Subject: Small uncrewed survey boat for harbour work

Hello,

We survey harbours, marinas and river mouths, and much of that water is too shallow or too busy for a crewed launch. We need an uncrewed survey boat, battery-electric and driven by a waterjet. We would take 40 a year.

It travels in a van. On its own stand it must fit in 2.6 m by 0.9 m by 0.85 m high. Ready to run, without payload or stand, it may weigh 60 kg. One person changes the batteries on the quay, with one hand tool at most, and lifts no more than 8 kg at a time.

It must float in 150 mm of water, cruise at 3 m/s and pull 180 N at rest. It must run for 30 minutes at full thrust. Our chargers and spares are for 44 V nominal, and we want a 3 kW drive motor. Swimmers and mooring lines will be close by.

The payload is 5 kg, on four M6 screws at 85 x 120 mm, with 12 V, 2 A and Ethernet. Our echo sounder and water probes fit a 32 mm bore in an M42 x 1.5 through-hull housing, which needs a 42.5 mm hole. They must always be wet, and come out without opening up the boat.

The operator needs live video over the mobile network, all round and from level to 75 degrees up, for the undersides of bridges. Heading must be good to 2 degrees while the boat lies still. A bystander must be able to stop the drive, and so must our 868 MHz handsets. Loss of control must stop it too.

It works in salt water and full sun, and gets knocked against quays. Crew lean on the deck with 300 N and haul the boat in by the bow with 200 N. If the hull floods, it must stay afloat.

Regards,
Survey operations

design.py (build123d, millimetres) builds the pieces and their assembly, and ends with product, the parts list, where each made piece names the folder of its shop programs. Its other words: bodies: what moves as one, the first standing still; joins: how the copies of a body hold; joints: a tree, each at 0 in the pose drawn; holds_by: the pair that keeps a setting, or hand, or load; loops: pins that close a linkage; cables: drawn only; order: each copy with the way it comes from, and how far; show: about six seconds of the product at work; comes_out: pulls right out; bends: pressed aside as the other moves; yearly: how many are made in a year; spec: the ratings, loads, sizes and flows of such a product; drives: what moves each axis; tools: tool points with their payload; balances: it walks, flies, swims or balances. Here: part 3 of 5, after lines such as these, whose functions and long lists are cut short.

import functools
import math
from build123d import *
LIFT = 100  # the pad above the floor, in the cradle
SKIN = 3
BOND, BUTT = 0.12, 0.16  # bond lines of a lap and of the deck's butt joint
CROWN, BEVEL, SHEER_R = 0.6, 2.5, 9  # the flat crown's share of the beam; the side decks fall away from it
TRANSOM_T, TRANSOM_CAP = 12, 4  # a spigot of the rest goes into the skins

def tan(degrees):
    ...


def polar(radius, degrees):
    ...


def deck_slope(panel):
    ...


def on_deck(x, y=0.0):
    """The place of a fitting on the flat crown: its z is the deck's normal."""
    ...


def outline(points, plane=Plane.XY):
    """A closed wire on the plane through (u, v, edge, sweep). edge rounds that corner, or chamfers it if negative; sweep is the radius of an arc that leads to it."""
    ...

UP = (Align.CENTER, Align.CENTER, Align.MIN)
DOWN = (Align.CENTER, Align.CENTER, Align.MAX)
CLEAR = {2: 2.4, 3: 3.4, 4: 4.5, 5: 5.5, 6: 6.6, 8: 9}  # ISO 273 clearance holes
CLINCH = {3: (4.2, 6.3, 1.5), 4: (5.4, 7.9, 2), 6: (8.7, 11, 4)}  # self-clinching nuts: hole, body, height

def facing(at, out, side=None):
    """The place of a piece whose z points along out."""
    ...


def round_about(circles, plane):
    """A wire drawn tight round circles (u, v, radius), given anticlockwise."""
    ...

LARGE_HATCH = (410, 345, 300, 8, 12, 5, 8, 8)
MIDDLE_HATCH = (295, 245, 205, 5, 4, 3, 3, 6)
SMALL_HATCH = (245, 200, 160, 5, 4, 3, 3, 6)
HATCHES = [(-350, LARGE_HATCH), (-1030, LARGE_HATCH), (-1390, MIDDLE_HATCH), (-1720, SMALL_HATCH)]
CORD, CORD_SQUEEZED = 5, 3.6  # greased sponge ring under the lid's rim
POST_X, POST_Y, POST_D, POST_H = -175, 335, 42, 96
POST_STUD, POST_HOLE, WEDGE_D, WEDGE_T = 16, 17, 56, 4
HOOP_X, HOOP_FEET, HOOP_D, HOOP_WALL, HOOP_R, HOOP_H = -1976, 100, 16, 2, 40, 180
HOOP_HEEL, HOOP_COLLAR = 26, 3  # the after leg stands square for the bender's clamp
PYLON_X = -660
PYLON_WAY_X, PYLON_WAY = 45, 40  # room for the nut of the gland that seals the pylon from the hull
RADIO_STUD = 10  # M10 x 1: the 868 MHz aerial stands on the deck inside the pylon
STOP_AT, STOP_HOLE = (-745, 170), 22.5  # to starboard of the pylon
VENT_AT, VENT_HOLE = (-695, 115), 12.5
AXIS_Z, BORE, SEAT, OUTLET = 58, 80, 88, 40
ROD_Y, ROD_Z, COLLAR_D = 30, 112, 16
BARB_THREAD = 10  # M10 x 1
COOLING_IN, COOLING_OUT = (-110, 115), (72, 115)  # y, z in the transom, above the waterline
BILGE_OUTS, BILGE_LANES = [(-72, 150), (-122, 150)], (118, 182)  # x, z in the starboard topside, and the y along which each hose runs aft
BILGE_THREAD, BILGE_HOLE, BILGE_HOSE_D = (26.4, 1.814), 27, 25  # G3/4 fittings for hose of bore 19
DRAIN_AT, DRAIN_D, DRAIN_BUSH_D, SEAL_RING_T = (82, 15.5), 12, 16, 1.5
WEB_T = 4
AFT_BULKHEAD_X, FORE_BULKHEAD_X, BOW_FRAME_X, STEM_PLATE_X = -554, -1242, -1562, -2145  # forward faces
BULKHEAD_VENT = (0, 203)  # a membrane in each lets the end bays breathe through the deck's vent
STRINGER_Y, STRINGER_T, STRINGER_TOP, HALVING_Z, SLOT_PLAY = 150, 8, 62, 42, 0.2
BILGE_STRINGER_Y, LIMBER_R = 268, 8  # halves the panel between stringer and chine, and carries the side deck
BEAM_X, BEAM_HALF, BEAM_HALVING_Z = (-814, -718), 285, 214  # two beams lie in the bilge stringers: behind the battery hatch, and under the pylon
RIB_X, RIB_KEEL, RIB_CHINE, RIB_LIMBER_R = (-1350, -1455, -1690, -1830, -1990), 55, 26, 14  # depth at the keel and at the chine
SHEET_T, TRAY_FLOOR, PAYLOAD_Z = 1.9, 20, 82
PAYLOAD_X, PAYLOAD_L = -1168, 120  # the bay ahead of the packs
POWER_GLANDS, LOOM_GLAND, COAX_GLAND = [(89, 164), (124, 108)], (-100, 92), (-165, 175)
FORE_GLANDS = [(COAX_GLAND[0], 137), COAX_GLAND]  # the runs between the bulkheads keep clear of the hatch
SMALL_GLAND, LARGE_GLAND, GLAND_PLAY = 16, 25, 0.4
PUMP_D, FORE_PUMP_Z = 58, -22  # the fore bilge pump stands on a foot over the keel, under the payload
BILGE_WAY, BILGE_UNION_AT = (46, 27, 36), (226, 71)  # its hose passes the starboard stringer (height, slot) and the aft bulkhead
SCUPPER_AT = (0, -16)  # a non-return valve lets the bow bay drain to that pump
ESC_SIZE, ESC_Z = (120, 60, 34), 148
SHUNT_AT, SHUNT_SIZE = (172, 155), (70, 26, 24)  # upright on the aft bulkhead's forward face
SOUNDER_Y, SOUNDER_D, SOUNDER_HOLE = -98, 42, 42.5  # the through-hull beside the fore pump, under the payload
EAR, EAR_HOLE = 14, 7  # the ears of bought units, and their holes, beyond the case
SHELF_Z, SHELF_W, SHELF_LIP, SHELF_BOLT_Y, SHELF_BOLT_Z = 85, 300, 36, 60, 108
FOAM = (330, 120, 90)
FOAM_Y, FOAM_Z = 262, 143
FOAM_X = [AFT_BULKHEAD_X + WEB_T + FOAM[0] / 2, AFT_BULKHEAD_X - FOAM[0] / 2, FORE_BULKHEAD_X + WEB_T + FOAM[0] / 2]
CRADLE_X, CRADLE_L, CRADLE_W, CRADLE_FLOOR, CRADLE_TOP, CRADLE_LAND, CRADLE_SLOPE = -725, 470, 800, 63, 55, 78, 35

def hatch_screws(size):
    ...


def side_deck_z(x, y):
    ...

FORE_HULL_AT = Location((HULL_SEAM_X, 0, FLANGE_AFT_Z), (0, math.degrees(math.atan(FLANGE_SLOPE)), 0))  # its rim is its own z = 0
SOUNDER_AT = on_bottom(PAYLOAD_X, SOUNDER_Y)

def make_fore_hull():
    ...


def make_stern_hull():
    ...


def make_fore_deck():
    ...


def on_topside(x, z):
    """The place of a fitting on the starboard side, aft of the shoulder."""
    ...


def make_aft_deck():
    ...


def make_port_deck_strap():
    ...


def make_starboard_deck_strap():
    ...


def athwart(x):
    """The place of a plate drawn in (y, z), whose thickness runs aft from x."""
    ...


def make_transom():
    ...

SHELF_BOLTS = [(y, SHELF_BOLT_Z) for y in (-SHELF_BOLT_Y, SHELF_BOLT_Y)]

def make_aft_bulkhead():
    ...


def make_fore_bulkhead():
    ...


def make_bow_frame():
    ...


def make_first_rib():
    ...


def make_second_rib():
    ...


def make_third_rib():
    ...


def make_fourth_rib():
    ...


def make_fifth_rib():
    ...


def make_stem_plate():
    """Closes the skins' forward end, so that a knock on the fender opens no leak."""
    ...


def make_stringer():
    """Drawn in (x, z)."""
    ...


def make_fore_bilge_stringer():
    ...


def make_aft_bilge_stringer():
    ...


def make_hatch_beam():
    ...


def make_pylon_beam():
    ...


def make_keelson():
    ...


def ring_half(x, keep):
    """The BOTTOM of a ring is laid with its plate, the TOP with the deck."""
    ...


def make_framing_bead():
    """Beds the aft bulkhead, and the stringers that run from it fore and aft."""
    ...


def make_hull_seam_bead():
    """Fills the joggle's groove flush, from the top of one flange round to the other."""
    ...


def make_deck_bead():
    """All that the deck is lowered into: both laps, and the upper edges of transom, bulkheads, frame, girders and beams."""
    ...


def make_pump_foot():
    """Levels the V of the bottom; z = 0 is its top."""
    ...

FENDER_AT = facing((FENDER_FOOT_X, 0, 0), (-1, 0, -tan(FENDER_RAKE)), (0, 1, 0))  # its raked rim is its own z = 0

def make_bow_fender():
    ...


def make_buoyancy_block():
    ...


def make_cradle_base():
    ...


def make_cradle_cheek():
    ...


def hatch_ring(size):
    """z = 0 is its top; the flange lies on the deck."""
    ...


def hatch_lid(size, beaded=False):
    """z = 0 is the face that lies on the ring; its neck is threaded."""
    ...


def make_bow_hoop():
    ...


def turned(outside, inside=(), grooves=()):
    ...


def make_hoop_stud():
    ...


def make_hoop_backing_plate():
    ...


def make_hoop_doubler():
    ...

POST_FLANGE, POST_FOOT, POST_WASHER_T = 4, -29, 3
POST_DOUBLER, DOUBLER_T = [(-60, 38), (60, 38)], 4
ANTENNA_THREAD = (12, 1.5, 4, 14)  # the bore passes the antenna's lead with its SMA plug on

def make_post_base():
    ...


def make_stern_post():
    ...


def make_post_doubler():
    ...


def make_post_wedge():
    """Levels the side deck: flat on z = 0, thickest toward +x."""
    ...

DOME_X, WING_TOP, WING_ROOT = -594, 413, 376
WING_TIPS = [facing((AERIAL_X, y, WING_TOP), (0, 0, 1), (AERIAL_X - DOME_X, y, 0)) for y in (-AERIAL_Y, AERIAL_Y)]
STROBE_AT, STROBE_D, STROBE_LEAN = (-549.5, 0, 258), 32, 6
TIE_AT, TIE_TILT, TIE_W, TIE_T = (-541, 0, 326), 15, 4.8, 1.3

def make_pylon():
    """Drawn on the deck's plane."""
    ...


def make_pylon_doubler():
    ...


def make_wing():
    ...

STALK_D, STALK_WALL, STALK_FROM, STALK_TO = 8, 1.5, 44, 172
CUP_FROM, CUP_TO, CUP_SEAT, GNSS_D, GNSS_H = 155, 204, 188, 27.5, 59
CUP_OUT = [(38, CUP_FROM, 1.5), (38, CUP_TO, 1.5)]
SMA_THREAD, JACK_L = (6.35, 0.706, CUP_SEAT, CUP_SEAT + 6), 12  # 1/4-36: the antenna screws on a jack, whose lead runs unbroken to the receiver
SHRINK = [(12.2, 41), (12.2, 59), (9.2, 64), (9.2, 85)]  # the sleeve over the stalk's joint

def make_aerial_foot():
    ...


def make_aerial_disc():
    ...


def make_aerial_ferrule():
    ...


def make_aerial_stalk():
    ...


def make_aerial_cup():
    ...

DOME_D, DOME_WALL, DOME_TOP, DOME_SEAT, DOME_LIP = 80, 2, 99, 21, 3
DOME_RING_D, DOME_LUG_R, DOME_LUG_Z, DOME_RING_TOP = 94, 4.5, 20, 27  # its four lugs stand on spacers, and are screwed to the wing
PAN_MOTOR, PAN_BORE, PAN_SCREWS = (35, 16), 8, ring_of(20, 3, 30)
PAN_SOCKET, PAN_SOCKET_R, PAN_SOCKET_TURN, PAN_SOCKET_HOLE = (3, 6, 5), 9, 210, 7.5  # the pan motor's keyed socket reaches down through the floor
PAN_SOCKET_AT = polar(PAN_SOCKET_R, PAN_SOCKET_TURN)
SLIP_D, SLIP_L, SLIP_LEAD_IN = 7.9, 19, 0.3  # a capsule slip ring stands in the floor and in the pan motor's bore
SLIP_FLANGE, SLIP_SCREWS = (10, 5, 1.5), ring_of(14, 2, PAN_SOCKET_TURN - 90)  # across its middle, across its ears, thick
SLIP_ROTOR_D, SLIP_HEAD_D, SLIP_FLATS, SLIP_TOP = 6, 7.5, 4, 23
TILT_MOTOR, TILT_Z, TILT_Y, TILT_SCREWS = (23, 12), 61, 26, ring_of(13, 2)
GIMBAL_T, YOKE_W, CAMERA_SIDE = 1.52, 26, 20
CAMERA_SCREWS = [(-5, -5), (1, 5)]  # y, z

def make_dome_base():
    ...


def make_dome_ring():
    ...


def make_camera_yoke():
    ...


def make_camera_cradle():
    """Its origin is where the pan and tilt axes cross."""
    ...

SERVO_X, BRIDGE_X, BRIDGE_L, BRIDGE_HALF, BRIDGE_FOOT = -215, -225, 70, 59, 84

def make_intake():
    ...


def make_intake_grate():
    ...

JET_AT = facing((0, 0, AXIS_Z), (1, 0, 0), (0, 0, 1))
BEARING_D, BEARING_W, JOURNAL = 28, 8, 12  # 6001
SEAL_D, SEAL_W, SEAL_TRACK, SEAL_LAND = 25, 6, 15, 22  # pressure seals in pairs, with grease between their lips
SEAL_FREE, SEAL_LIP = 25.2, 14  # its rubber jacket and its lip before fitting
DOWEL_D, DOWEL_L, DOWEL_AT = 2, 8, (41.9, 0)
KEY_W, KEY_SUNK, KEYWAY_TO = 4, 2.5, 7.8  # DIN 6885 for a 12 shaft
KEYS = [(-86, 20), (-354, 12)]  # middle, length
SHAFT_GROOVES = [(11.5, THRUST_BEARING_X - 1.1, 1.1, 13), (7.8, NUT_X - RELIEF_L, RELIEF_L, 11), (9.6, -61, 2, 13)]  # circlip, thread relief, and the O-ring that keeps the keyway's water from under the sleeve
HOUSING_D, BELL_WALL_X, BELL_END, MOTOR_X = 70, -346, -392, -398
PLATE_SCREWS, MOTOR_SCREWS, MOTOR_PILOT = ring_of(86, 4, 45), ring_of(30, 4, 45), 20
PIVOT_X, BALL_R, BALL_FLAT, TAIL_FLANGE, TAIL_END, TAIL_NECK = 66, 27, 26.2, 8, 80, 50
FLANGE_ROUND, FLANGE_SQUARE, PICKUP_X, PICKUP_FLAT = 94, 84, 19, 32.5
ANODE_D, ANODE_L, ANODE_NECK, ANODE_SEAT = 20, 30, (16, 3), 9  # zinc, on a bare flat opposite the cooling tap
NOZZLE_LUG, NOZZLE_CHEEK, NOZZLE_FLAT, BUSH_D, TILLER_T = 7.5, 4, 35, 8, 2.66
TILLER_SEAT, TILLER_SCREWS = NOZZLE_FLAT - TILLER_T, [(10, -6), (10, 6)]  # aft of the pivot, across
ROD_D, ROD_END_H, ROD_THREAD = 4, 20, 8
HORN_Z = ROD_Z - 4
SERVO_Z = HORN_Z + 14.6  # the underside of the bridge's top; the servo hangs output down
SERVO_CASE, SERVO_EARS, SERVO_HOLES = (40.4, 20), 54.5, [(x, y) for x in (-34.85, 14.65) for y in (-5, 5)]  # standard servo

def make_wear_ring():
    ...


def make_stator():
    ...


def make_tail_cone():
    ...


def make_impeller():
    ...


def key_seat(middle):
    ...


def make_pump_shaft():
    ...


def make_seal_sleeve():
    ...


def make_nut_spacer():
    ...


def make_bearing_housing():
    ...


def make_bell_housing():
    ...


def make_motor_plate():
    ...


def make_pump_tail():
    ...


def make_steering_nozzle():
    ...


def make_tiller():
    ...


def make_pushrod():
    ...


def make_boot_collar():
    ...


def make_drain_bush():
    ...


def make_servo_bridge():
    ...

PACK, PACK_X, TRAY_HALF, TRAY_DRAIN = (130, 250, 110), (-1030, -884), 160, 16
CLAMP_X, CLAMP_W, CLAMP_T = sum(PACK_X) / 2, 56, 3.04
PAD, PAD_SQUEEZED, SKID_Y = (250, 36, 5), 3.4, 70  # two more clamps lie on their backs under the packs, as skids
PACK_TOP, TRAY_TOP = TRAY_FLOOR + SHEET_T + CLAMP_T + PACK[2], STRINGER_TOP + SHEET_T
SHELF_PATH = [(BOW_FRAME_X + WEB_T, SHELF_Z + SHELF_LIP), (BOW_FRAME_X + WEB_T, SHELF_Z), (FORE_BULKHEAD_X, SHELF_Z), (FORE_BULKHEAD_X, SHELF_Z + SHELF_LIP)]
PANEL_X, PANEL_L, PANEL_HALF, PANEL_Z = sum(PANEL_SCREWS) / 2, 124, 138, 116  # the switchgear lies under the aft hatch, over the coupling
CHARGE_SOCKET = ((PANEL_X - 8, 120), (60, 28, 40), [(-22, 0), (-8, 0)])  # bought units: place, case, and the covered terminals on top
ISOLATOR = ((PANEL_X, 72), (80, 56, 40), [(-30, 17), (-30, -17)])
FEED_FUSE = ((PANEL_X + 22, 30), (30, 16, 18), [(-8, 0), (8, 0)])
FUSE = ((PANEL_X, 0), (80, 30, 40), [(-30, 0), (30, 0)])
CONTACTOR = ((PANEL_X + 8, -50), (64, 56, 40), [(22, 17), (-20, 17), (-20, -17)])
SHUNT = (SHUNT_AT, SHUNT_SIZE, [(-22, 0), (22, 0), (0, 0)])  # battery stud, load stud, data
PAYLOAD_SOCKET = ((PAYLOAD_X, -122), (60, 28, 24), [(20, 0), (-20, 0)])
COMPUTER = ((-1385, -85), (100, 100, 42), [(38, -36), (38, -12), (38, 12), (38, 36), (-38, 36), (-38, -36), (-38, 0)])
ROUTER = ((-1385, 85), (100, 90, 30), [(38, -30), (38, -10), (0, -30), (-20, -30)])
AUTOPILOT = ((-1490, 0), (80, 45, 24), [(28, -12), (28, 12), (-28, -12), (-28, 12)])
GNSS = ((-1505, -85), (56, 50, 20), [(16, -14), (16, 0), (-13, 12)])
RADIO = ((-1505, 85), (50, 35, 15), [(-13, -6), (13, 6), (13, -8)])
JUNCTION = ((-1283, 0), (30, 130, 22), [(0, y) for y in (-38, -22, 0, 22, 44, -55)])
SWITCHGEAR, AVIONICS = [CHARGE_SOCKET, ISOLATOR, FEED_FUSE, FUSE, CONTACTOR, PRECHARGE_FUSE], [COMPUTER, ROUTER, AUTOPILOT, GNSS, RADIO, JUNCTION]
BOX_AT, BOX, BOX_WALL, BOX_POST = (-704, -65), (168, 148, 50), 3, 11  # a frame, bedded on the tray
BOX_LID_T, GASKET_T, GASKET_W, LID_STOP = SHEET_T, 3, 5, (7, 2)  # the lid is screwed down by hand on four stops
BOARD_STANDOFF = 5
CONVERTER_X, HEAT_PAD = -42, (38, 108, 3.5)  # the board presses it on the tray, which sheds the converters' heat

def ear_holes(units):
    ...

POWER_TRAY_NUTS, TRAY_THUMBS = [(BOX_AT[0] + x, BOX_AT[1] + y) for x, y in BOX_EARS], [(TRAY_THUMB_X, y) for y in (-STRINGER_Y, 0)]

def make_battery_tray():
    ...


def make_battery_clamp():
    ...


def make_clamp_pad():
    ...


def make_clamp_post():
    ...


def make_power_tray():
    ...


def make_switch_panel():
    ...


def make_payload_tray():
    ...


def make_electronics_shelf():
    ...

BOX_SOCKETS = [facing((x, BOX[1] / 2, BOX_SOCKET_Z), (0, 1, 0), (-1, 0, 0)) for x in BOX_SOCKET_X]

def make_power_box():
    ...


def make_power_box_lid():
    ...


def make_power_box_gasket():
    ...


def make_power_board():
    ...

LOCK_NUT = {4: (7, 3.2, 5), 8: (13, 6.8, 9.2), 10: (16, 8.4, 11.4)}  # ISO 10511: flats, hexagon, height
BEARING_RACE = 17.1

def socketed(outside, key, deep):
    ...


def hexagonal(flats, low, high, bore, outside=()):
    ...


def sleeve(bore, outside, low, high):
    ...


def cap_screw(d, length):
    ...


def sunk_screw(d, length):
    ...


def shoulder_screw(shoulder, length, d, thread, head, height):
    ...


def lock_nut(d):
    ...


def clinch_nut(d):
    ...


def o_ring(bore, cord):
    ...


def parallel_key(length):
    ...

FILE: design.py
def make_circlip():
    with BuildPart() as ring:
        with BuildSketch():
            with Locations((0, 0.36)):
                Circle(7.2)
            with Locations((-3.35, -6.5), (3.35, -6.5)):
                RectangleRounded(3.4, 4.2, 1)
            Circle(SHAFT_GROOVES[0][0] / 2, mode=Mode.SUBTRACT)
            Rectangle(3.3, 10, align=(Align.CENTER, Align.MAX), mode=Mode.SUBTRACT)
            with Locations((-3.35, -6.6), (3.35, -6.6)):
                Circle(0.85, mode=Mode.SUBTRACT)
        extrude(amount=1)
    return ring.part


def make_shaft_seal():
    """Its open side is at +z."""
    return turned([(SEAL_FREE, 0, -0.4), (SEAL_FREE, SEAL_W, -0.4)], [(16, 0), (SEAL_LIP, 4), (17.5, 5.4), (19, 5.4), (19, 2), (22, 2), (22, SEAL_W)])


GLANDS = {SMALL_GLAND: (19, 23, 10, 22, 5), LARGE_GLAND: (29, 28, 17, 30, 6)}  # flats, height, bore, the locknut's flats and height
GLAND_THREAD = 11


def gland(d):
    flats, height, bore, *_ = GLANDS[d]
    return hexagonal(flats, 0, 5.5, bore, [(d, -GLAND_THREAD, -0.7), (d, 0), (d, 7), (flats, 7), (flats, height, 0.2 * flats)])

BARB_L, BARB_HEX, BARB_IN, WALL_THREAD = 20, 5, 8, 20
HOSE_D, CLIP_AT, CLIP_W = 9, 8, 5


BILGE_TAIL, BILGE_BORE, BILGE_FLATS, BILGE_HEX, BILGE_CLIP_W = (18.8, 20.5, 7), 15, 32, 7, 9  # root, crest and pitch of its barbs
BILGE_TAIL_L = 4 * BILGE_TAIL[2]


def barbs(root, way=1, tail=(5.8, 7, 4), count=4):
    """A tail for a hose, from its root outward; z rises."""
    neck, crest, pitch = tail
    return [(d, root + way * z) for d, z in ((neck, 0), (neck, pitch), *((d, pitch * k + dz) for k in range(1, count + 1) for d, dz in ((crest, 0), (neck, pitch))))][::way]


def bilge_barbs(root, way=1):
    return barbs(root, way, BILGE_TAIL, 3)


def make_hose_barb():
    return hexagonal(14, 0, BARB_HEX, 4, [(BARB_THREAD, -BARB_IN, -0.5), (BARB_THREAD, 0), (5.8, 0), *barbs(BARB_HEX)])


def make_bulkhead_union():
    return hexagonal(14, 0, BARB_HEX, 4, [*barbs(-WALL_THREAD, -1), (BARB_THREAD, -WALL_THREAD, -0.5), (BARB_THREAD, 0), (5.8, 0), *barbs(BARB_HEX)])


def make_skin_fitting():
    return turned([*barbs(-WALL_THREAD, -1), (BARB_THREAD, -WALL_THREAD, -0.5), (BARB_THREAD, 0), (18, 0), (18, 2, 1.2)], [(4, -WALL_THREAD - BARB_L), (4, 2)])


def make_bilge_union():
    return hexagonal(BILGE_FLATS, 0, BILGE_HEX, BILGE_BORE, [*bilge_barbs(-WALL_THREAD, -1), (BILGE_THREAD[0], -WALL_THREAD, -1), (BILGE_THREAD[0], 0), (BILGE_TAIL[0], 0), *bilge_barbs(BILGE_HEX)])


def make_bilge_outlet():
    return turned([*bilge_barbs(-WALL_THREAD, -1), (BILGE_THREAD[0], -WALL_THREAD, -1), (BILGE_THREAD[0], 0), (38, 0), (38, 3, 2)], [(BILGE_BORE, -WALL_THREAD - BILGE_TAIL_L), (BILGE_BORE, 3)])


def hose_clamp(hose_d, width, ear):
    with BuildPart() as clip:
        Cylinder(hose_d / 2 + 0.5, width, align=UP)
        with Locations((hose_d / 2, 0, 0)):
            Box(*ear, width, align=UP)  # the ear that is pinched, or the worm's housing
        Hole(hose_d / 2 - 0.2)
    return clip.part


def make_scupper():
    """Its rubber bill points aft."""
    return hexagonal(19, 0, 5, 10, [(SMALL_GLAND, -GLAND_THREAD, -0.7), (SMALL_GLAND, 5), (18, 5), (18, 14), (12, 24)])


def make_anode():
    neck, high = ANODE_NECK
    return turned([(neck, 0), (neck, high), (ANODE_D, high), (ANODE_D, ANODE_L, 3)], [(CLEAR[5], 0), (CLEAR[5], ANODE_SEAT), (9.5, ANODE_SEAT), (9.5, ANODE_L)])


def button_head(length):
    """ISO 7380 M4."""
    return socketed([(4, -length, -0.4), (4, 0), (7.6, 0), (7.6, 0.4), (3.6, 2.2, 0, 4)], 2.5, 1.4)


def make_thumb_screw():
    return turned([(3, -8, -0.3), (3, 0), (6, 0), (6, 5), (12, 5, -0.3), (12, 7.5, -0.3)])


CLIP_BASE, CLIP_BORE = (25, 25, 2), 19
CLIP_REACH = FOAM_Y - FOAM[1] / 2 + COAX_GLAND[0]


def make_cable_clip():
    """Its pad lies on z = 0, and the leads run along x."""
    with BuildPart() as clip:
        Box(*CLIP_BASE, align=UP)
        with BuildSketch(Plane.YZ):
            Rectangle(4, CLIP_REACH, align=(Align.CENTER, Align.MIN))
            with Locations((0, CLIP_REACH)):
                Circle(CLIP_BORE / 2 + 1.5)
                Circle(CLIP_BORE / 2, mode=Mode.SUBTRACT)
                Rectangle(2, CLIP_BORE, align=(Align.CENTER, Align.MIN), mode=Mode.SUBTRACT)
        extrude(amount=4, both=True)
    return clip.part


# ---- Bought units of the drive line
MOTOR_L, MOTOR_D, JACKET_D, MOTOR_SHAFT, MOTOR_KEY, MOTOR_TIP = 114, 56, 66, JOURNAL, -380, -373
JACKET_NIPPLES = (-458, -416)
MOTOR_END = MOTOR_X - MOTOR_L
COUPLING_D, COUPLING_HUB, COUPLING_GAP, JAW = 30, 11, 13, 42
COUPLING_X = MOTOR_TIP + COUPLING_GAP / 2
SET_SCREW_Z = COUPLING_GAP / 2 + COUPLING_HUB / 2


def make_motor_stator():
    outside = [(MOTOR_D, MOTOR_END, -2), (MOTOR_D, MOTOR_END + 14), (JACKET_D, MOTOR_END + 14, -2), (JACKET_D, MOTOR_X - 8, -2), (MOTOR_D, MOTOR_X - 8), (MOTOR_D, MOTOR_X, -1), (MOTOR_PILOT - 0.04, MOTOR_X), (MOTOR_PILOT - 0.04, MOTOR_X + 2, -0.4)]
    inside = [(0, MOTOR_END), (0, MOTOR_END + 4), (MOTOR_SHAFT + 0.06, MOTOR_END + 4), (MOTOR_SHAFT + 0.06, MOTOR_END + 14), (29, MOTOR_END + 14), (29, MOTOR_X - 12), (MOTOR_SHAFT + 0.06, MOTOR_X - 12), (MOTOR_SHAFT + 0.06, MOTOR_X + 2)]
    with BuildPart() as stator:
        add(turned(outside, inside))
        with Locations(*[(x, y, MOTOR_X) for x, y in MOTOR_SCREWS]):
            Hole(2, 9)
        with Locations(*[facing((JACKET_D / 2, 0, z), (1, 0, 0)) for z in JACKET_NIPPLES]):
            add(turned([(5.8, -1), *barbs(0)[1:]]))
    return stator.part


def make_motor_rotor():
    with BuildPart() as rotor:
        add(turned([(MOTOR_SHAFT, MOTOR_END + 5), (MOTOR_SHAFT, MOTOR_END + 14.1), (28, MOTOR_END + 14.1), (28, MOTOR_X - 12.1), (MOTOR_SHAFT, MOTOR_X - 12.1), (MOTOR_SHAFT, MOTOR_TIP, -0.5)]))
        with BuildSketch(key_seat(MOTOR_KEY)):
            SlotOverall(KEYS[1][1], KEY_W)
        extrude(amount=KEY_W, mode=Mode.SUBTRACT)
    return rotor.part


def jaws(count, start):
    with BuildSketch() as sectors:
        for angle in range(start, start + 360, 360 // count):
            Polygon((0, 0), polar(COUPLING_D, angle - JAW / 2), polar(COUPLING_D, angle + JAW / 2), align=None)
        Circle(COUPLING_D / 2, mode=Mode.INTERSECT)
        Circle(8.5, mode=Mode.SUBTRACT)
    return sectors.sketch


def coupling_hub(start):
    """z = 0 is the middle of the spider."""
    with BuildPart() as hub:
        add(sleeve(JOURNAL + 0.02, COUPLING_D, COUPLING_GAP / 2, COUPLING_GAP / 2 + COUPLING_HUB))
        with BuildSketch(Plane.XY.offset(COUPLING_GAP / 2)):
            add(jaws(2, start))
        extrude(amount=1.5 - COUPLING_GAP)
        Box(KEYWAY_TO, KEY_W, 40, align=(Align.MIN, Align.CENTER, Align.MIN), mode=Mode.SUBTRACT)
        with Locations(facing((0, 0, SET_SCREW_Z), (1, 0, 0))):
            Cylinder(2, COUPLING_D, align=UP, mode=Mode.SUBTRACT)
    return hub.part


def make_coupling_spider():
    with BuildPart() as spider:
        with BuildSketch():
            Circle(COUPLING_D / 2 - 0.2)
            Circle(JOURNAL / 2 + 0.5, mode=Mode.SUBTRACT)
            add(jaws(4, 0), mode=Mode.SUBTRACT)
        extrude(amount=COUPLING_GAP / 2, both=True)
    return spider.part


# ---- Bought units of the steering
SERVO_UP, SERVO_DOWN, SERVO_AXIS, SERVO_EAR_T, SPLINE_TOP = 10, 26.7, 10.1, 2.5, 15.4  # standard servo
HORN_FACE, HORN_T, STANDOFF_L, PIN_D, PIN_L = SERVO_Z - HORN_Z, 4, 15, 4, 8
BOOT_LIP, BOOT_END = 24, 27  # the rod slides in the lip


def spline(play):
    """The 25 teeth of a standard servo."""
    return Face(outline([polar((2.95, 2.65)[k % 2] + play, 7.2 * k) for k in range(50)]))


def make_servo_case():
    with BuildPart() as case:
        with BuildSketch(Plane.XY.offset(-SERVO_DOWN)):
            with Locations((SERVO_AXIS - SERVO_CASE[0] / 2, 0)):
                RectangleRounded(*SERVO_CASE, 1)
        extrude(amount=SERVO_DOWN + SERVO_UP)
        with BuildSketch():
            with Locations((SERVO_AXIS - SERVO_CASE[0] / 2, 0)):
                RectangleRounded(SERVO_EARS, SERVO_CASE[1], 1.6)
            with Locations(*SERVO_HOLES):
                Circle(2.2, mode=Mode.SUBTRACT)
        extrude(amount=SERVO_EAR_T)
        Cylinder(6.5, SERVO_UP + 1.6, align=UP)
        with Locations((0, 0, SERVO_UP + 1.6)):
            Hole(2.99, 6)
    return case.part


def make_servo_output():
    with BuildPart() as output:
        add(turned([(5.9, SERVO_UP - 4.4), (5.9, SERVO_UP + 2)]))
        with BuildSketch(Plane.XY.offset(SERVO_UP + 2)):
            add(spline(0))
        extrude(amount=SPLINE_TOP - SERVO_UP - 2)
        with Locations((0, 0, SPLINE_TOP)):
            Hole(1.5, 6)
    return output.part


def make_servo_horn():
    with BuildPart() as horn:
        with BuildSketch(Plane.XY.offset(HORN_FACE)):
            add(Face(round_about([(0, -ROD_Y, 4), (0, 0, 6.5), (0, ROD_Y, 4), (0, 0, 6.5)], Plane.XY)))
            with GridLocations(0, ROD_Y, 1, 3):
                Circle(1.5, mode=Mode.SUBTRACT)
        extrude(amount=HORN_T)
        add(sleeve(3, 11, SERVO_UP + 2.2, HORN_FACE))
        Hole(CLEAR[3] / 2)
        with BuildSketch(Plane.XY.offset(SPLINE_TOP)):
            add(spline(0.02))
        extrude(amount=-5, mode=Mode.SUBTRACT)
    return horn.part


def make_rod_end():
    """The eye's middle is its origin, and the shank runs along +x."""
    with BuildPart() as end:
        Cylinder(6.5, 5.5)
        Cylinder(3.5, PIN_L - 0.2)
        with Locations(facing((5, 0, 0), (1, 0, 0))):
            Cone(2.6, 3.75, 4, align=UP)
        with Locations(facing((ROD_END_H, 0, 0), (1, 0, 0))):
            Cylinder(3.75, ROD_END_H - 9, align=DOWN)
            Hole(ROD_D / 2, ROD_THREAD + 2)
        Hole(PIN_D / 2 + 0.03)
    return end.part


def make_bellows_boot():
    folds = [(15, 9), (17.6, 11.5), (12.5, 14), (16, 16.5), (11, 19), (14.4, 21), (6.6, BOOT_LIP)]
    return turned([(17.6, 2), (17.6, 7), *folds, (6.6, BOOT_END)], [(15, 2), (15, 7), *((d - 2, z) for d, z in folds[:-1]), (0.9 * ROD_D, BOOT_LIP), (0.9 * ROD_D, BOOT_END)])


# ---- Bought units of the camera head and the antennas
MOTOR_BASE, PAN_HUB, LENS_D, LENS_L = 6, 14, 14, 12


def gimbal_stator(size, hub, bore, screws):
    with BuildPart() as stator:
        add(turned([(size[0], 0, -0.5), (size[0], MOTOR_BASE), (hub, MOTOR_BASE), (hub, size[1] - 1)], [(bore, 0), (bore, size[1] - 1)]))
        with Locations(*screws):
            Hole(1, 5)
    return stator.part


def make_pan_stator():
    with BuildPart() as stator:
        add(gimbal_stator(PAN_MOTOR, PAN_HUB, PAN_BORE, PAN_SCREWS))
        with Locations(Location((*PAN_SOCKET_AT, 0), (0, 0, PAN_SOCKET_TURN))):
            Box(*PAN_SOCKET, align=DOWN)
    return stator.part


def gimbal_rotor(size, hub, screws):
    with BuildPart() as rotor:
        add(turned([(size[0], MOTOR_BASE + 0.1), (size[0], size[1], -0.5)], [(hub + 0.06, MOTOR_BASE + 0.1), (hub + 0.06, size[1])]))
        with Locations(*[(x, y, size[1]) for x, y in screws]):
            Hole(1, 4.5)
    return rotor.part


def make_camera():
    with BuildPart() as camera:
        Box(CAMERA_SIDE, CAMERA_SIDE, CAMERA_SIDE)
        chamfer(camera.edges(), 1.2)
        with Locations(facing((-CAMERA_SIDE / 2, 0, 0), (-1, 0, 0))):
            add(turned([(LENS_D - 2, 0), (LENS_D - 2, 6), (LENS_D, 6), (LENS_D, LENS_L, -0.5)], [(0, 0), (0, LENS_L - 1), (LENS_D - 4, LENS_L - 2), (LENS_D - 3, LENS_L)]))
        with Locations(*[facing((CAMERA_SIDE / 2, y, z), (1, 0, 0)) for y, z in CAMERA_SCREWS]):
            Hole(1, 4.5)
    return camera.part


def make_dome():
    middle, inner = DOME_TOP - DOME_D / 2, DOME_D / 2 - DOME_WALL
    with BuildPart() as dome:
        with BuildSketch(Plane.XZ):
            add(Face(outline([(inner, DOME_SEAT, -0.5), (DOME_D / 2 + 2.5, DOME_SEAT), (DOME_D / 2 + 2.5, DOME_SEAT + DOME_LIP), (DOME_D / 2, DOME_SEAT + DOME_LIP), (DOME_D / 2, middle), (0, DOME_TOP, 0, DOME_D / 2), (0, DOME_TOP - DOME_WALL), (inner, middle, 0, -inner)])))
        revolve(axis=Axis.Z)
    return dome.part


def make_slip_ring_case():
    """z = 0 is the face of its flange."""
    middle, ear, thick = SLIP_FLANGE
    with BuildPart() as case:
        add(turned([(SLIP_D, 0), (SLIP_D, SLIP_L, -SLIP_LEAD_IN)], [(SLIP_ROTOR_D + 0.06, 0), (SLIP_ROTOR_D + 0.06, SLIP_L)]))
        with BuildSketch():
            add(Face(round_about([circle for at in SLIP_SCREWS for circle in ((*at, ear / 2), (0, 0, middle / 2))], Plane.XY)))
            with Locations(*SLIP_SCREWS):
                Circle(CLEAR[2] / 2, mode=Mode.SUBTRACT)
        extrude(amount=thick, dir=(0, 0, -1))
    return case.part


def make_slip_ring_rotor():
    with BuildPart() as rotor:
        add(turned([(SLIP_ROTOR_D, 0.1), (SLIP_ROTOR_D, SLIP_L + 0.1)]))
        with BuildSketch(Plane.XY.offset(SLIP_L + 0.1)):
            Circle(SLIP_HEAD_D / 2)
            Rectangle(SLIP_FLATS, SLIP_D, mode=Mode.INTERSECT)
        extrude(amount=SLIP_TOP - SLIP_L - 0.1)
        chamfer(rotor.edges().group_by(Axis.Z)[-1], SLIP_LEAD_IN)
    return rotor.part


def make_satellite_antenna():
    """Its flared rim covers the cup's mouth."""
    d, _, first, last = SMA_THREAD
    return turned([(GNSS_D, CUP_SEAT), (GNSS_D, CUP_TO), (CUP_OUT[0][0], CUP_TO), (CUP_OUT[0][0], CUP_TO + 1.5), (GNSS_D, CUP_TO + 5, 0, -7), (GNSS_D - 5, CUP_SEAT + GNSS_H, 4)], [(d, first), (d, last + 1), (0, last + 1), (0, CUP_SEAT + GNSS_H)])


def make_antenna_jack():
    d, _, first, last = SMA_THREAD
    return turned([(STALK_D, first - JACK_L, -0.4), (STALK_D, first), (d, first), (d, last, -0.3)])


def make_stalk_sleeve():
    return turned(SHRINK, [(d - 1.2, z) for d, z in SHRINK])


def make_stub_antenna():
    d, _, first, last = ANTENNA_THREAD
    return turned([(d, first + 2, -0.8), (d, last), (18, last), (18, 24), (12, 30), (11, 90, 4)])


def make_radio_aerial():
    return turned([(RADIO_STUD, -15, -0.6), (RADIO_STUD, 0), (16, 0), (16, 10), (9, 16), (7, 82, 3)])


def make_strobe():
    with BuildPart() as strobe:
        add(turned([(18, 0, 3), (STROBE_D - 3, 20, 8), (STROBE_D, 40), (STROBE_D, 82), (STROBE_D + 2, 84), (STROBE_D + 2, 100, 2), (26, 104), (26, 112)]))
        with Locations(Rot(0, 0, -35) * Pos(STROBE_D / 2, 0, 46)):
            Box(7, 12, 26)  # the switch's slide
        with Locations(facing((0, 0, 5), (0, 1, 0))):
            Hole(1.5)  # for the lanyard
    return strobe.part


def make_strobe_lens():
    return turned([(25, 112), (24, 124), (18, 130), (15, 146), (8, 156, 3)])


TIE_LOOPS = [(-TIE_W / 2, (-133.5, 23.8), (-68.2, 45), (-0.6, 15.9)), (TIE_W / 2, (-130.9, 24.3), (-68.9, 44.9), (-1.4, 15.9))]  # height, then place and radius round the nose, the tail and the strobe


def make_strobe_tie():
    def band(grow):
        return Solid.make_loft([round_about([(u, 0, r + grow) for u, r in (nose, tail, strobe, tail)], Plane.XY.offset(z)) for z, nose, tail, strobe in TIE_LOOPS], ruled=True)

    with BuildPart() as tie:
        add(band(TIE_T))
        with Locations((TIE_LOOPS[0][3][0] + STROBE_D / 2, 0, 0)):
            Box(13, 8, TIE_W)
        add(band(0), mode=Mode.SUBTRACT)
    return tie.part


# ---- Bought electrical units
SOCKET_D, SOCKET_H, EAR_T = 11, 10, 3
ESC_TERMINALS, ESC_NIPPLES = [(6, 18), (45, -14), (-46, 18)], [(-46, -10), (-20, 2)]
PACK_SOCKET, PACK_DATA = (-40, 60), (-40, -90)  # both packs' sockets lie inside the hatch's opening
PLUG_THREAD, PLUG_D, PLUG_H, PLUG_POLES, PLUG_LEAD_Z = (32, 1.5, 0, -10), 44, 26, (-10, 10), 14
PUMP_H, PUMP_OUTLET, PUMP_HEAD = 90, 27, 44
PUMPS = [Pos(-470, 64, SKIN + BOND), Pos(PAYLOAD_X, 0, FORE_PUMP_Z) * Rot(0, 0, 90)]
STOP_NECK, STOP_DEEP = 13, 47
LOOM_THREAD, LOOM_PLUG_L = (23, 1, 7, 18), 60  # M23 round connectors
SOUNDER_THREAD, SOUNDER_BORE, SOUNDER_FLANGE = (SOUNDER_D, 1.5, 0, 34), 32, (60, 3)
SOUNDER_BED, SOUNDER_WASHER_T, SOUNDER_NUT, SOUNDER_CAP = 0.2, 2, (50, 10), (50, 24, 44)  # nut: flats, height; cap: diameter, from, to


def cased(size, terminals):
    with BuildPart() as unit:
        with BuildSketch():
            RectangleRounded(*size[:2], 4)
        extrude(amount=size[2])
        chamfer(unit.edges().group_by(Axis.Z)[-1], 1.5)
        with BuildSketch():
            SlotOverall(size[0] + 2 * EAR, 2 * EAR_HOLE)
            with GridLocations(size[0] + 2 * EAR_HOLE, 0, 2, 1):
                Circle(CLEAR[4] / 2, mode=Mode.SUBTRACT)
        extrude(amount=EAR_T)
        with Locations(*[(x, y, size[2]) for x, y in terminals]):
            Cylinder(SOCKET_D / 2, SOCKET_H, align=UP)
    return unit.part


def make_motor_controller():
    with BuildPart() as unit:
        add(cased(ESC_SIZE, ESC_TERMINALS))
        with Locations(*[(x, y, ESC_SIZE[2]) for x, y in ESC_NIPPLES]):
            add(turned(barbs(0)))
    return unit.part


def make_isolator():
    with BuildPart() as unit:
        add(cased(*ISOLATOR[1:]))
        with Locations((16, 0, ISOLATOR[1][2])):
            Cylinder(18, 5, align=UP)
            Box(8, 40, 18, align=UP)
    return unit.part


def capped(unit, at):
    """A box with a socket under a screw cap."""
    with BuildPart() as box:
        add(cased(*unit[1:]))
        with Locations((at, 0, unit[1][2])):
            add(turned([(20, 0), (20, 4), (24, 4), (24, 16, 2)]))
    return box.part


def make_computer():
    with BuildPart() as unit:
        add(cased(*COMPUTER[1:]))
        with Locations((0, 0, COMPUTER[1][2])):
            with GridLocations(7, 0, 8, 1):
                Box(4, COMPUTER[1][1], 10, align=DOWN, mode=Mode.SUBTRACT)
    return unit.part


def make_battery_pack():
    with BuildPart() as pack:
        Box(*PACK, align=UP)
        fillet(pack.edges(), 6)
        with Locations((*PACK_DATA, PACK[2])):
            Cylinder(SOCKET_D / 2, SOCKET_H, align=UP)
        with Locations((*PACK_SOCKET, PACK[2])):
            Hole(PLUG_THREAD[0] / 2, 1 - PLUG_THREAD[3])
        with Locations((0, -55, PACK[2])):
            Box(80, 30, 22, align=DOWN, mode=Mode.SUBTRACT)
            Box(14, 30, 6, align=DOWN)  # carrying grip
    return pack.part


def make_battery_plug():
    d, _, first, last = PLUG_THREAD
    return turned([(d, last, -1), (d, first), (PLUG_D, first), (PLUG_D, PLUG_H, 3)])


def make_bilge_pump():
    with BuildPart() as pump:
        add(turned([(PUMP_D, 0), (PUMP_D, 42, 3), (PUMP_HEAD, 42), (PUMP_HEAD, PUMP_H, 6)]))
        with PolarLocations(PUMP_D / 2, 16):
            with Locations((0, 0, 7)):
                Box(8, 3, 10, mode=Mode.SUBTRACT)
        with Locations(facing((PUMP_D / 2, 0, PUMP_OUTLET), (1, 0, 0))):
            add(turned([(BILGE_TAIL[0], -4), *bilge_barbs(0)[1:]], [(0, -4), (0, 0), (BILGE_BORE, 0), (BILGE_BORE, BILGE_TAIL_L)]))
    return pump.part


def make_loom_socket():
    d, _, _, last = LOOM_THREAD
    return hexagonal(GLANDS[LARGE_GLAND][0], 0, 4, 0, [(LARGE_GLAND, -GLAND_THREAD, -0.7), (LARGE_GLAND, 0), (d, 0), (d, last, -0.5)])


def make_loom_plug():
    d, _, first, last = LOOM_THREAD
    return turned([(27, first, -0.5), (27, 28, -1), (22, 28), (22, LOOM_PLUG_L, 2)], [(d, first), (d, last), (0, last), (0, LOOM_PLUG_L)])


def make_sounder_housing():
    """z = 0 is the face that is bedded on the hull."""
    (flange, proud), top = SOUNDER_FLANGE, SOUNDER_THREAD[3]
    return turned([(flange - 8, -proud), (flange, -1), (flange, 0), (SOUNDER_D, 0), (SOUNDER_D, top, -1)], [(SOUNDER_BORE, -proud), (SOUNDER_BORE, top, -1)])


def make_echo_sounder():
    """Its face lies flush with the housing's, and its cap screws on the housing's stem."""
    (cap, low, high), plug, top = SOUNDER_CAP, SOUNDER_BORE - 0.1, SOUNDER_THREAD[3]
    return turned([(plug, -SOUNDER_FLANGE[1], -0.5), (plug, top), (SOUNDER_D, top), (SOUNDER_D, low), (cap, low), (cap, high, 3)])


def make_stop_contacts():
    with BuildPart() as contacts:
        with Locations((0, 0, -STOP_NECK)):
            Box(29.5, 29.5, 6, align=DOWN)
            Box(38, 20, STOP_DEEP - STOP_NECK, align=DOWN)
    return contacts.part


# ---- Places
BOAT = Pos(0, 0, LIFT)
JET, HEAD = BOAT * JET_AT, BOAT * Pos(DOME_X, 0, WING_TOP)
NOZZLE, SERVO = JET * Pos(0, 0, PIVOT_X), BOAT * Location((SERVO_X, 0, SERVO_Z), (180, 0, 0))
TILLER = BOAT * Pos(PIVOT_X, 0, AXIS_Z + TILLER_SEAT)
TILT = HEAD * facing((0, TILT_Y, TILT_Z), (0, -1, 0), (1, 0, 0))
HOOP, PYLON, STOP, VENT = (BOAT * on_deck(*at) for at in ((HOOP_X,), (PYLON_X,), STOP_AT, VENT_AT))
VENTS = [VENT, *(BOAT * facing((x + WEB_T, *BULKHEAD_VENT), (1, 0, 0)) for x in (AFT_BULKHEAD_X, FORE_BULKHEAD_X))]
STROBE = BOAT * Location(STROBE_AT, (0, STROBE_LEAN, 0))
CLAMP, SKIDS = BOAT * Pos(CLAMP_X, 0, PACK_TOP + PAD_SQUEEZED), [BOAT * Pos(CLAMP_X, y, PACK_TOP - PACK[2]) for y in (-SKID_Y, SKID_Y)]
POWER_BOX = BOAT * Pos(*BOX_AT, TRAY_TOP)
ESC = BOAT * athwart(AFT_BULKHEAD_X + WEB_T) * Pos(0, ESC_Z)
OVER = Rot(180, 0, 0)
SIDES = (-1, 1)
SHELF_TOP, PANEL_TOP, PAYLOAD_TOP, LID_Z = SHELF_Z + SHEET_T, PANEL_Z + SHEET_T, PAYLOAD_Z + SHEET_T, BOX[2] + LID_STOP[1]
HATCH_AT = [BOAT * on_deck(x) * Pos(0, 0, size[3]) for x, size in HATCHES]
HATCH_BOLTS = [[place * Pos(p) for p in hatch_screws(size)] for place, (_, size) in zip(HATCH_AT, HATCHES)]
AERIALS = [BOAT * tip for tip in WING_TIPS]
SOUNDER, PYLON_GLAND = BOAT * SOUNDER_AT * Pos(0, 0, -SOUNDER_BED), PYLON * Pos(PYLON_WAY_X, 0, -SKIN - DOUBLER_T) * OVER
SHUNT_SEAT, LOOM_SOCKETS = BOAT * facing((AFT_BULKHEAD_X, *SHUNT_AT), (-1, 0, 0), (0, 0, -1)), [POWER_BOX * place for place in BOX_SOCKETS]
POST_DECK = side_deck_z(POST_X, POST_Y)
POSTS = [BOAT * Pos(POST_X, side * POST_Y, POST_DECK + WEDGE_T) * Rot(0, 0, math.degrees(math.atan2(side * tan(BEVEL), -deck_slope(2)))) for side in SIDES]
POST_GRIP = 2 * WEDGE_T + SKIN + DOUBLER_T + 0.03
POST_PADS = [BOAT * facing((POST_X, side * POST_Y, POST_DECK - SKIN - 0.01), (-deck_slope(2), side * tan(BEVEL), 1), (1, 0, deck_slope(2))) for side in SIDES]
PIVOTS = [NOZZLE * facing((0, 0, 0), (side, 0, 0)) for side in (1, -1)]
ROD_PINS = [BOAT * Pos(x, side * ROD_Y, HORN_Z) for x in (SERVO_X, PIVOT_X) for side in SIDES]
RODS = [BOAT * facing((0, side * ROD_Y, ROD_Z), (1, 0, 0), (0, 1, 0)) for side in SIDES]
ROD_FROM = SERVO_X + ROD_END_H - ROD_THREAD
PUMP_HUB, MOTOR_HUB = JET * Pos(0, 0, COUPLING_X), JET * Pos(0, 0, COUPLING_X) * OVER
SMALL_GLANDS = [BOAT * facing((AFT_BULKHEAD_X, *at), (-1, 0, 0)) for at in POWER_GLANDS]
LARGE_GLANDS = [BOAT * facing((x + WEB_T, *at), (1, 0, 0)) for x, at in ((AFT_BULKHEAD_X, LOOM_GLAND), *((FORE_BULKHEAD_X, at) for at in FORE_GLANDS), (AFT_BULKHEAD_X, COAX_GLAND))] + [PYLON_GLAND]
PICKUP = JET * facing((0, PICKUP_FLAT, PICKUP_X), (0, 1, 0))
ANODE = JET * facing((0, -PICKUP_FLAT, PICKUP_X), (0, -1, 0))
UNION, OUTLET_AT, DRAIN = (BOAT * facing((0, *at), (1, 0, 0)) for at in (COOLING_IN, COOLING_OUT, DRAIN_AT))
BILGE_OUTLETS = [BOAT * on_topside(*at) for at in BILGE_OUTS]
BILGE_UNION, SCUPPER = (BOAT * facing((x + WEB_T, *at), (1, 0, 0), (0, 1, 0)) for x, at in ((AFT_BULKHEAD_X, BILGE_UNION_AT), (FORE_BULKHEAD_X, SCUPPER_AT)))
HOSE_TAILS = [  # the root of each tail, as the water passes them
    PICKUP * Pos(0, 0, SEAL_RING_T + BARB_HEX), UNION * Pos(0, 0, BARB_HEX), UNION * Pos(0, 0, -WALL_THREAD) * OVER,
    *(ESC * Pos(*p, ESC_SIZE[2]) for p in ESC_NIPPLES), *(JET * facing((JACKET_D / 2, 0, z), (1, 0, 0)) for z in JACKET_NIPPLES), OUTLET_AT * Pos(0, 0, -WALL_THREAD) * OVER,
]
PUMP_TAILS = [BOAT * place * facing((PUMP_D / 2, 0, PUMP_OUTLET), (1, 0, 0), (0, -1, 0)) for place in PUMPS]  # the clip's screw stands upright
BILGE_TAILS = [PUMP_TAILS[0], BILGE_OUTLETS[0] * Location((0, 0, -WALL_THREAD), (180, 0, 90)), PUMP_TAILS[1], BILGE_UNION * Pos(0, 0, -WALL_THREAD) * Rot(0, 180, 0), BILGE_UNION * Pos(0, 0, BILGE_HEX) * Rot(0, 0, 180), BILGE_OUTLETS[1] * Location((0, 0, -WALL_THREAD), (180, 0, 90))]
CABLE_CLIPS = [BOAT * facing((x, COAX_GLAND[0] - CLIP_REACH, z), (0, 1, 0), (1, 0, 0)) for x, z in ((-1040, COAX_GLAND[1]), (-850, COAX_GLAND[1]), (-330, COAX_GLAND[1]), (-930, FORE_GLANDS[0][1]))]
SHELF_SEATS = [BOAT * facing((x + way * SHEET_T, *at), (way, 0, 0)) for x, way in ((SHELF_PATH[0][0], 1), (SHELF_PATH[-1][0], -1)) for at in SHELF_BOLTS]
UNIT_SEATS = [BOAT * Pos(x, y, z) for places, z in ((ear_holes(SWITCHGEAR), PANEL_TOP), (ear_holes(AVIONICS), SHELF_TOP), (POWER_TRAY_NUTS, TRAY_TOP), (ear_holes([PAYLOAD_SOCKET]), PAYLOAD_TOP)) for x, y in places]


def lengthwise(y, thickness):
    """The place of a plate drawn in (x, z), with its middle at y."""
    return BOAT * Location(Plane.XZ.offset(-y - thickness / 2))


if __name__ == "__main__":
    fore_hull, stern_hull, fore_deck, aft_deck, transom = make_fore_hull(), make_stern_hull(), make_fore_deck(), make_aft_deck(), make_transom()
    port_deck_strap, starboard_deck_strap, bow_fender = make_port_deck_strap(), make_starboard_deck_strap(), make_bow_fender()
    aft_bulkhead, fore_bulkhead, bow_frame, stringer = make_aft_bulkhead(), make_fore_bulkhead(), make_bow_frame(), make_stringer()
    fore_bilge_stringer, aft_bilge_stringer, keelson, pump_foot = make_fore_bilge_stringer(), make_aft_bilge_stringer(), make_keelson(), make_pump_foot()
    first_rib, second_rib, third_rib, fourth_rib, fifth_rib = make_first_rib(), make_second_rib(), make_third_rib(), make_fourth_rib(), make_fifth_rib()

    hatch_beam, pylon_beam, seam_bead, framing_bead, deck_bead = make_hatch_beam(), make_pylon_beam(), make_hull_seam_bead(), make_framing_bead(), make_deck_bead()
    stern_bead, fore_bead, frame_bead = (ring_half(x, Keep.BOTTOM) for x in (-TRANSOM_T, FORE_BULKHEAD_X, BOW_FRAME_X))
    buoyancy_block, cradle_base, cradle_cheek = make_buoyancy_block(), make_cradle_base(), make_cradle_cheek()
    large_hatch_ring, middle_hatch_ring, small_hatch_ring = hatch_ring(LARGE_HATCH), hatch_ring(MIDDLE_HATCH), hatch_ring(SMALL_HATCH)
    large_hatch_lid, middle_hatch_lid, small_hatch_lid = hatch_lid(LARGE_HATCH), hatch_lid(MIDDLE_HATCH, beaded=True), hatch_lid(SMALL_HATCH)
    bow_hoop, hoop_stud, hoop_backing_plate = make_bow_hoop(), make_hoop_stud(), make_hoop_backing_plate()
    hoop_doubler, post_doubler, pylon_doubler, stem_plate = make_hoop_doubler(), make_post_doubler(), make_pylon_doubler(), make_stem_plate()
    post_base, stern_post, post_wedge, pylon, wing = make_post_base(), make_stern_post(), make_post_wedge(), make_pylon(), make_wing()
    aerial_foot, aerial_ferrule, aerial_stalk, aerial_cup = make_aerial_foot(), make_aerial_ferrule(), make_aerial_stalk(), make_aerial_cup()
    dome_base, dome_ring, camera_yoke, camera_cradle = make_dome_base(), make_dome_ring(), make_camera_yoke(), make_camera_cradle()
    intake, intake_grate, wear_ring, stator, tail_cone = make_intake(), make_intake_grate(), make_wear_ring(), make_stator(), make_tail_cone()
    impeller, pump_shaft, seal_sleeve, nut_spacer, pump_tail = make_impeller(), make_pump_shaft(), make_seal_sleeve(), make_nut_spacer(), make_pump_tail()
    bearing_housing, bell_housing, motor_plate = make_bearing_housing(), make_bell_housing(), make_motor_plate()
    steering_nozzle, tiller, pushrod, boot_collar, servo_bridge = make_steering_nozzle(), make_tiller(), make_pushrod(), make_boot_collar(), make_servo_bridge()
    battery_tray, battery_clamp, clamp_pad, power_tray, electronics_shelf = make_battery_tray(), make_battery_clamp(), make_clamp_pad(), make_power_tray(), make_electronics_shelf()
    clamp_post, power_box, power_box_lid, power_box_gasket, power_board = make_clamp_post(), make_power_box(), make_power_box_lid(), make_power_box_gasket(), make_power_board()
    switch_panel, payload_tray, heat_pad, board_standoff, thumb_screw = make_switch_panel(), make_payload_tray(), Box(*HEAT_PAD, align=UP), sleeve(3, CLINCH[3][0], 0, BOARD_STANDOFF), make_thumb_screw()
    motor_stator, motor_rotor, coupling_spider = make_motor_stator(), make_motor_rotor(), make_coupling_spider()
    pump_hub, motor_hub = coupling_hub(0), coupling_hub(90)
    inner_ring, outer_ring = sleeve(JOURNAL, BEARING_RACE, 0, BEARING_W), sleeve(BEARING_RACE + 0.1, BEARING_D, 0, BEARING_W)
    shaft_seal, circlip, impeller_key, coupling_key = make_shaft_seal(), make_circlip(), parallel_key(KEYS[0][1]), parallel_key(KEYS[1][1])
    dowel, set_screw = turned([(DOWEL_D, 0, -0.2), (DOWEL_D, DOWEL_L, -0.2)]), socketed([(4, -8, -0.4), (4, 0)], 2, 2)
    servo_case, servo_output, servo_horn, rod_end, bellows_boot = make_servo_case(), make_servo_output(), make_servo_horn(), make_rod_end(), make_bellows_boot()
    rod_pin, pivot_screw = shoulder_screw(PIN_D, PIN_L, 3, 4, 7, 3), shoulder_screw(6, 10, 5, 6, 10, 4.5)
    pivot_bush = turned([(BUSH_D, -7, -0.5), (BUSH_D, 0), (12, 0), (12, 1)], [(6.05, -7), (6.05, 1)])
    standoff, rod_nut, post_nut = hexagonal(5.5, 0, STANDOFF_L, 3), hexagonal(7, 0, 2.2, 4), hexagonal(24, 0, 8, POST_STUD)
    hose_barb, drain_plug = make_hose_barb(), socketed([(DRAIN_D, -12, -0.9), (DRAIN_D, 0), (17, 0), (17, 3, -0.5)], 6, 7)
    bulkhead_union, skin_fitting, fitting_nut, hose_clip = make_bulkhead_union(), make_skin_fitting(), hexagonal(16, 0, 5, BARB_THREAD), hose_clamp(HOSE_D, CLIP_W, (5, 3))
    bilge_union, bilge_outlet, bilge_nut, bilge_clip = make_bilge_union(), make_bilge_outlet(), hexagonal(BILGE_FLATS, 0, BILGE_HEX, BILGE_THREAD[0]), hose_clamp(BILGE_HOSE_D, BILGE_CLIP_W, (14, 16))
    scupper, anode, button_screw, cable_clip, battery_plug = make_scupper(), make_anode(), button_head(6), make_cable_clip(), make_battery_plug()
    drain_bush, barb_ring, plug_ring = make_drain_bush(), sleeve(BARB_THREAD + 0.2, 14, 0, SEAL_RING_T), sleeve(DRAIN_D + 0.2, 16, 0, SEAL_RING_T)
    pan_stator, pan_rotor = make_pan_stator(), gimbal_rotor(PAN_MOTOR, PAN_HUB, PAN_SCREWS)
    slip_ring_case, slip_ring_rotor = make_slip_ring_case(), make_slip_ring_rotor()
    tilt_stator, tilt_rotor = gimbal_stator(TILT_MOTOR, 7, 3, TILT_SCREWS), gimbal_rotor(TILT_MOTOR, 7, TILT_SCREWS)
    camera, dome, satellite_antenna, stub_antenna = make_camera(), make_dome(), make_satellite_antenna(), make_stub_antenna()
    aerial_disc, aerial_screw, ring_spacer = make_aerial_disc(), button_head(25), sleeve(3.2, 6, 0, DOME_LUG_Z)
    loom_socket, loom_plug, sounder_housing, echo_sounder = make_loom_socket(), make_loom_plug(), make_sounder_housing(), make_echo_sounder()
    sounder_washer, sounder_nut = sleeve(SOUNDER_HOLE, 56, 0, SOUNDER_WASHER_T), hexagonal(SOUNDER_NUT[0], 0, SOUNDER_NUT[1], SOUNDER_D)
    antenna_jack, stalk_sleeve, radio_aerial = make_antenna_jack(), make_stalk_sleeve(), make_radio_aerial()
    strobe, strobe_lens, strobe_tie = make_strobe(), make_strobe_lens(), make_strobe_tie()
    stop_body = turned([(22, -STOP_NECK), (22, 0), (29.5, 0), (29.5, 11, 1.2)])
    stop_head, stop_nut, stop_contacts = turned([(18, 11), (18, 20), (30, 20, 1.5), (30, 39, 9.5)]), sleeve(22, 29, 0, 6), make_stop_contacts()
    vent, vent_nut = hexagonal(17, 0, 3, 0, [(12, -10, -0.7), (12, 3), (16, 3), (16, 8, 2)]), hexagonal(17, 0, 5, 12)
    battery_pack, motor_controller, isolator, computer, bilge_pump = make_battery_pack(), make_motor_controller(), make_isolator(), make_computer(), make_bilge_pump()
    fuse, feed_fuse, contactor, shunt, router, autopilot, receiver, radio, junction = (cased(*unit[1:]) for unit in (FUSE, FEED_FUSE, CONTACTOR, SHUNT, ROUTER, AUTOPILOT, GNSS, RADIO, JUNCTION))
    charge_socket, payload_socket = capped(CHARGE_SOCKET, 14), capped(PAYLOAD_SOCKET, 0)
    small_gland, large_gland = gland(SMALL_GLAND), gland(LARGE_GLAND)
    small_gland_nut, large_gland_nut = (hexagonal(GLANDS[d][3], 0, GLANDS[d][4], d) for d in GLANDS)
    large_cord, middle_cord, small_cord = (o_ring(size[2] - 0.4, CORD) for size in (LARGE_HATCH, MIDDLE_HATCH, SMALL_HATCH))
    housing_o_ring, sleeve_o_ring, tail_o_ring, cone_o_ring, dome_o_ring = o_ring(38, 2), o_ring(9.5, 1.5), o_ring(84, 2), o_ring(30, 1.5), o_ring(73, 1.5)
    m2x5, m2x8, m3x6, m3x8, m3x35, m4x10, m4x16, m4x50 = (cap_screw(*size) for size in ((2, 5), (2, 8), (3, 6), (3, 8), (3, 35), (4, 10), (4, 16), (4, 50)))
    m5x12, m5x16, m5x30, m5x35, m6x10, m6x130 = (cap_screw(*size) for size in ((5, 12), (5, 16), (5, 30), (5, 35), (6, 10), (6, 130)))
    sunk_m4x16, sunk_m4x20, sunk_m5x14 = sunk_screw(4, 16), sunk_screw(4, 20), sunk_screw(5, 14)
    tray_screw = turned([(0.7, -13), (3.5, -10.2), (3.5, 0), (6.6, 0), (6.6, 2.9, 1.2)])
    nut_m4, nut_m8, nut_m10, clinch_m3, clinch_m4, clinch_m6 = *(lock_nut(d) for d in LOCK_NUT), *(clinch_nut(d) for d in CLINCH)
    insert_m3, insert_m4, insert_m5 = sleeve(3, 4, -5, 0), sleeve(4, 5, -8, 0), sleeve(5, 6, -10, 0)
    washer_m5, post_washer = sleeve(5.3, 15, 0, 1.2), sleeve(POST_HOLE, 50, 0, POST_WASHER_T)

    assembly = Compound(children=[
        Pos(CRADLE_X, 0, 0) * cradle_base,  # Cradle base-1
        *[Location((CRADLE_X, side * CRADLE_W / 2, CRADLE_FLOOR), (0, 0, 90 + 90 * side)) * cradle_cheek for side in SIDES],  # Cradle cheek
        BOAT * FORE_HULL_AT * fore_hull,  # Fore hull-1
        BOAT * stern_hull,  # Stern hull-1
        BOAT * athwart(0) * transom,  # Transom-1
        *[lengthwise(side * STRINGER_Y, STRINGER_T) * stringer for side in SIDES],  # Stringer
        *[lengthwise(side * BILGE_STRINGER_Y, WEB_T) * fore_bilge_stringer for side in SIDES],  # Fore bilge stringer
        *[lengthwise(side * BILGE_STRINGER_Y, WEB_T) * aft_bilge_stringer for side in SIDES],  # Aft bilge stringer
        lengthwise(0, STRINGER_T) * keelson,  # Keelson-1
        BOAT * athwart(RIB_X[0]) * first_rib,  # First rib-1
        BOAT * athwart(RIB_X[1]) * second_rib,  # Second rib-1
        BOAT * athwart(RIB_X[2]) * third_rib,  # Third rib-1
        BOAT * athwart(RIB_X[3]) * fourth_rib,  # Fourth rib-1
        BOAT * athwart(RIB_X[4]) * fifth_rib,  # Fifth rib-1
        BOAT * athwart(AFT_BULKHEAD_X) * aft_bulkhead,  # Aft bulkhead-1
        BOAT * athwart(FORE_BULKHEAD_X) * fore_bulkhead,  # Fore bulkhead-1
        BOAT * athwart(BOW_FRAME_X) * bow_frame,  # Bow frame-1
        BOAT * athwart(STEM_PLATE_X) * stem_plate,  # Stem plate-1
        BOAT * athwart(BEAM_X[0]) * hatch_beam,  # Hatch beam-1
        BOAT * athwart(BEAM_X[1]) * pylon_beam,  # Pylon beam-1
        BOAT * seam_bead,  # Hull seam bead-1
        BOAT * stern_bead,  # Transom bead-1
        BOAT * framing_bead,  # Framing bead-1
        BOAT * fore_bead,  # Fore bulkhead bead-1
        BOAT * frame_bead,  # Bow frame bead-1
        BOAT * deck_bead,  # Deck bead-1
        *[BOAT * Pos(x, side * FOAM_Y, FOAM_Z) * buoyancy_block for x in FOAM_X for side in SIDES],  # Buoyancy block
        BOAT * fore_deck,  # Fore deck-1
        BOAT * aft_deck,  # Aft deck-1
        BOAT * port_deck_strap,  # Port deck strap-1
        BOAT * starboard_deck_strap,  # Starboard deck strap-1
        BOAT * FENDER_AT * bow_fender,  # Bow fender-1
        *[place * large_hatch_ring for place in HATCH_AT[:2]],  # Large hatch ring
        HATCH_AT[2] * middle_hatch_ring,  # Middle hatch ring-1
        HATCH_AT[3] * small_hatch_ring,  # Small hatch ring-1
        *[place * large_hatch_lid for place in HATCH_AT[:2]],  # Large hatch lid
        HATCH_AT[2] * middle_hatch_lid,  # Middle hatch lid-1
        HATCH_AT[3] * small_hatch_lid,  # Small hatch lid-1
        *[place * Pos(0, 0, -CORD_SQUEEZED / 2) * large_cord for place in HATCH_AT[:2]],  # Large hatch seal
        HATCH_AT[2] * Pos(0, 0, -CORD_SQUEEZED / 2) * middle_cord,  # Middle hatch seal-1
        HATCH_AT[3] * Pos(0, 0, -CORD_SQUEEZED / 2) * small_cord,  # Small hatch seal-1
        *[place * sunk_m4x20 for ring in HATCH_BOLTS[:2] for place in ring],  # Long hatch screw
        *[place * sunk_m4x16 for ring in HATCH_BOLTS[2:] for place in ring],  # Short hatch screw
        *[place * Pos(0, 0, -size[3] - SKIN) * OVER * nut_m4 for ring, (_, size) in zip(HATCH_BOLTS, HATCHES) for place in ring],  # Hatch nut
        HOOP * Pos(0, 0, HOOP_COLLAR) * bow_hoop,  # Bow hoop-1
        *[HOOP * Pos(x, 0, HOOP_COLLAR) * hoop_stud for x in (0, HOOP_FEET)],  # Hoop stud
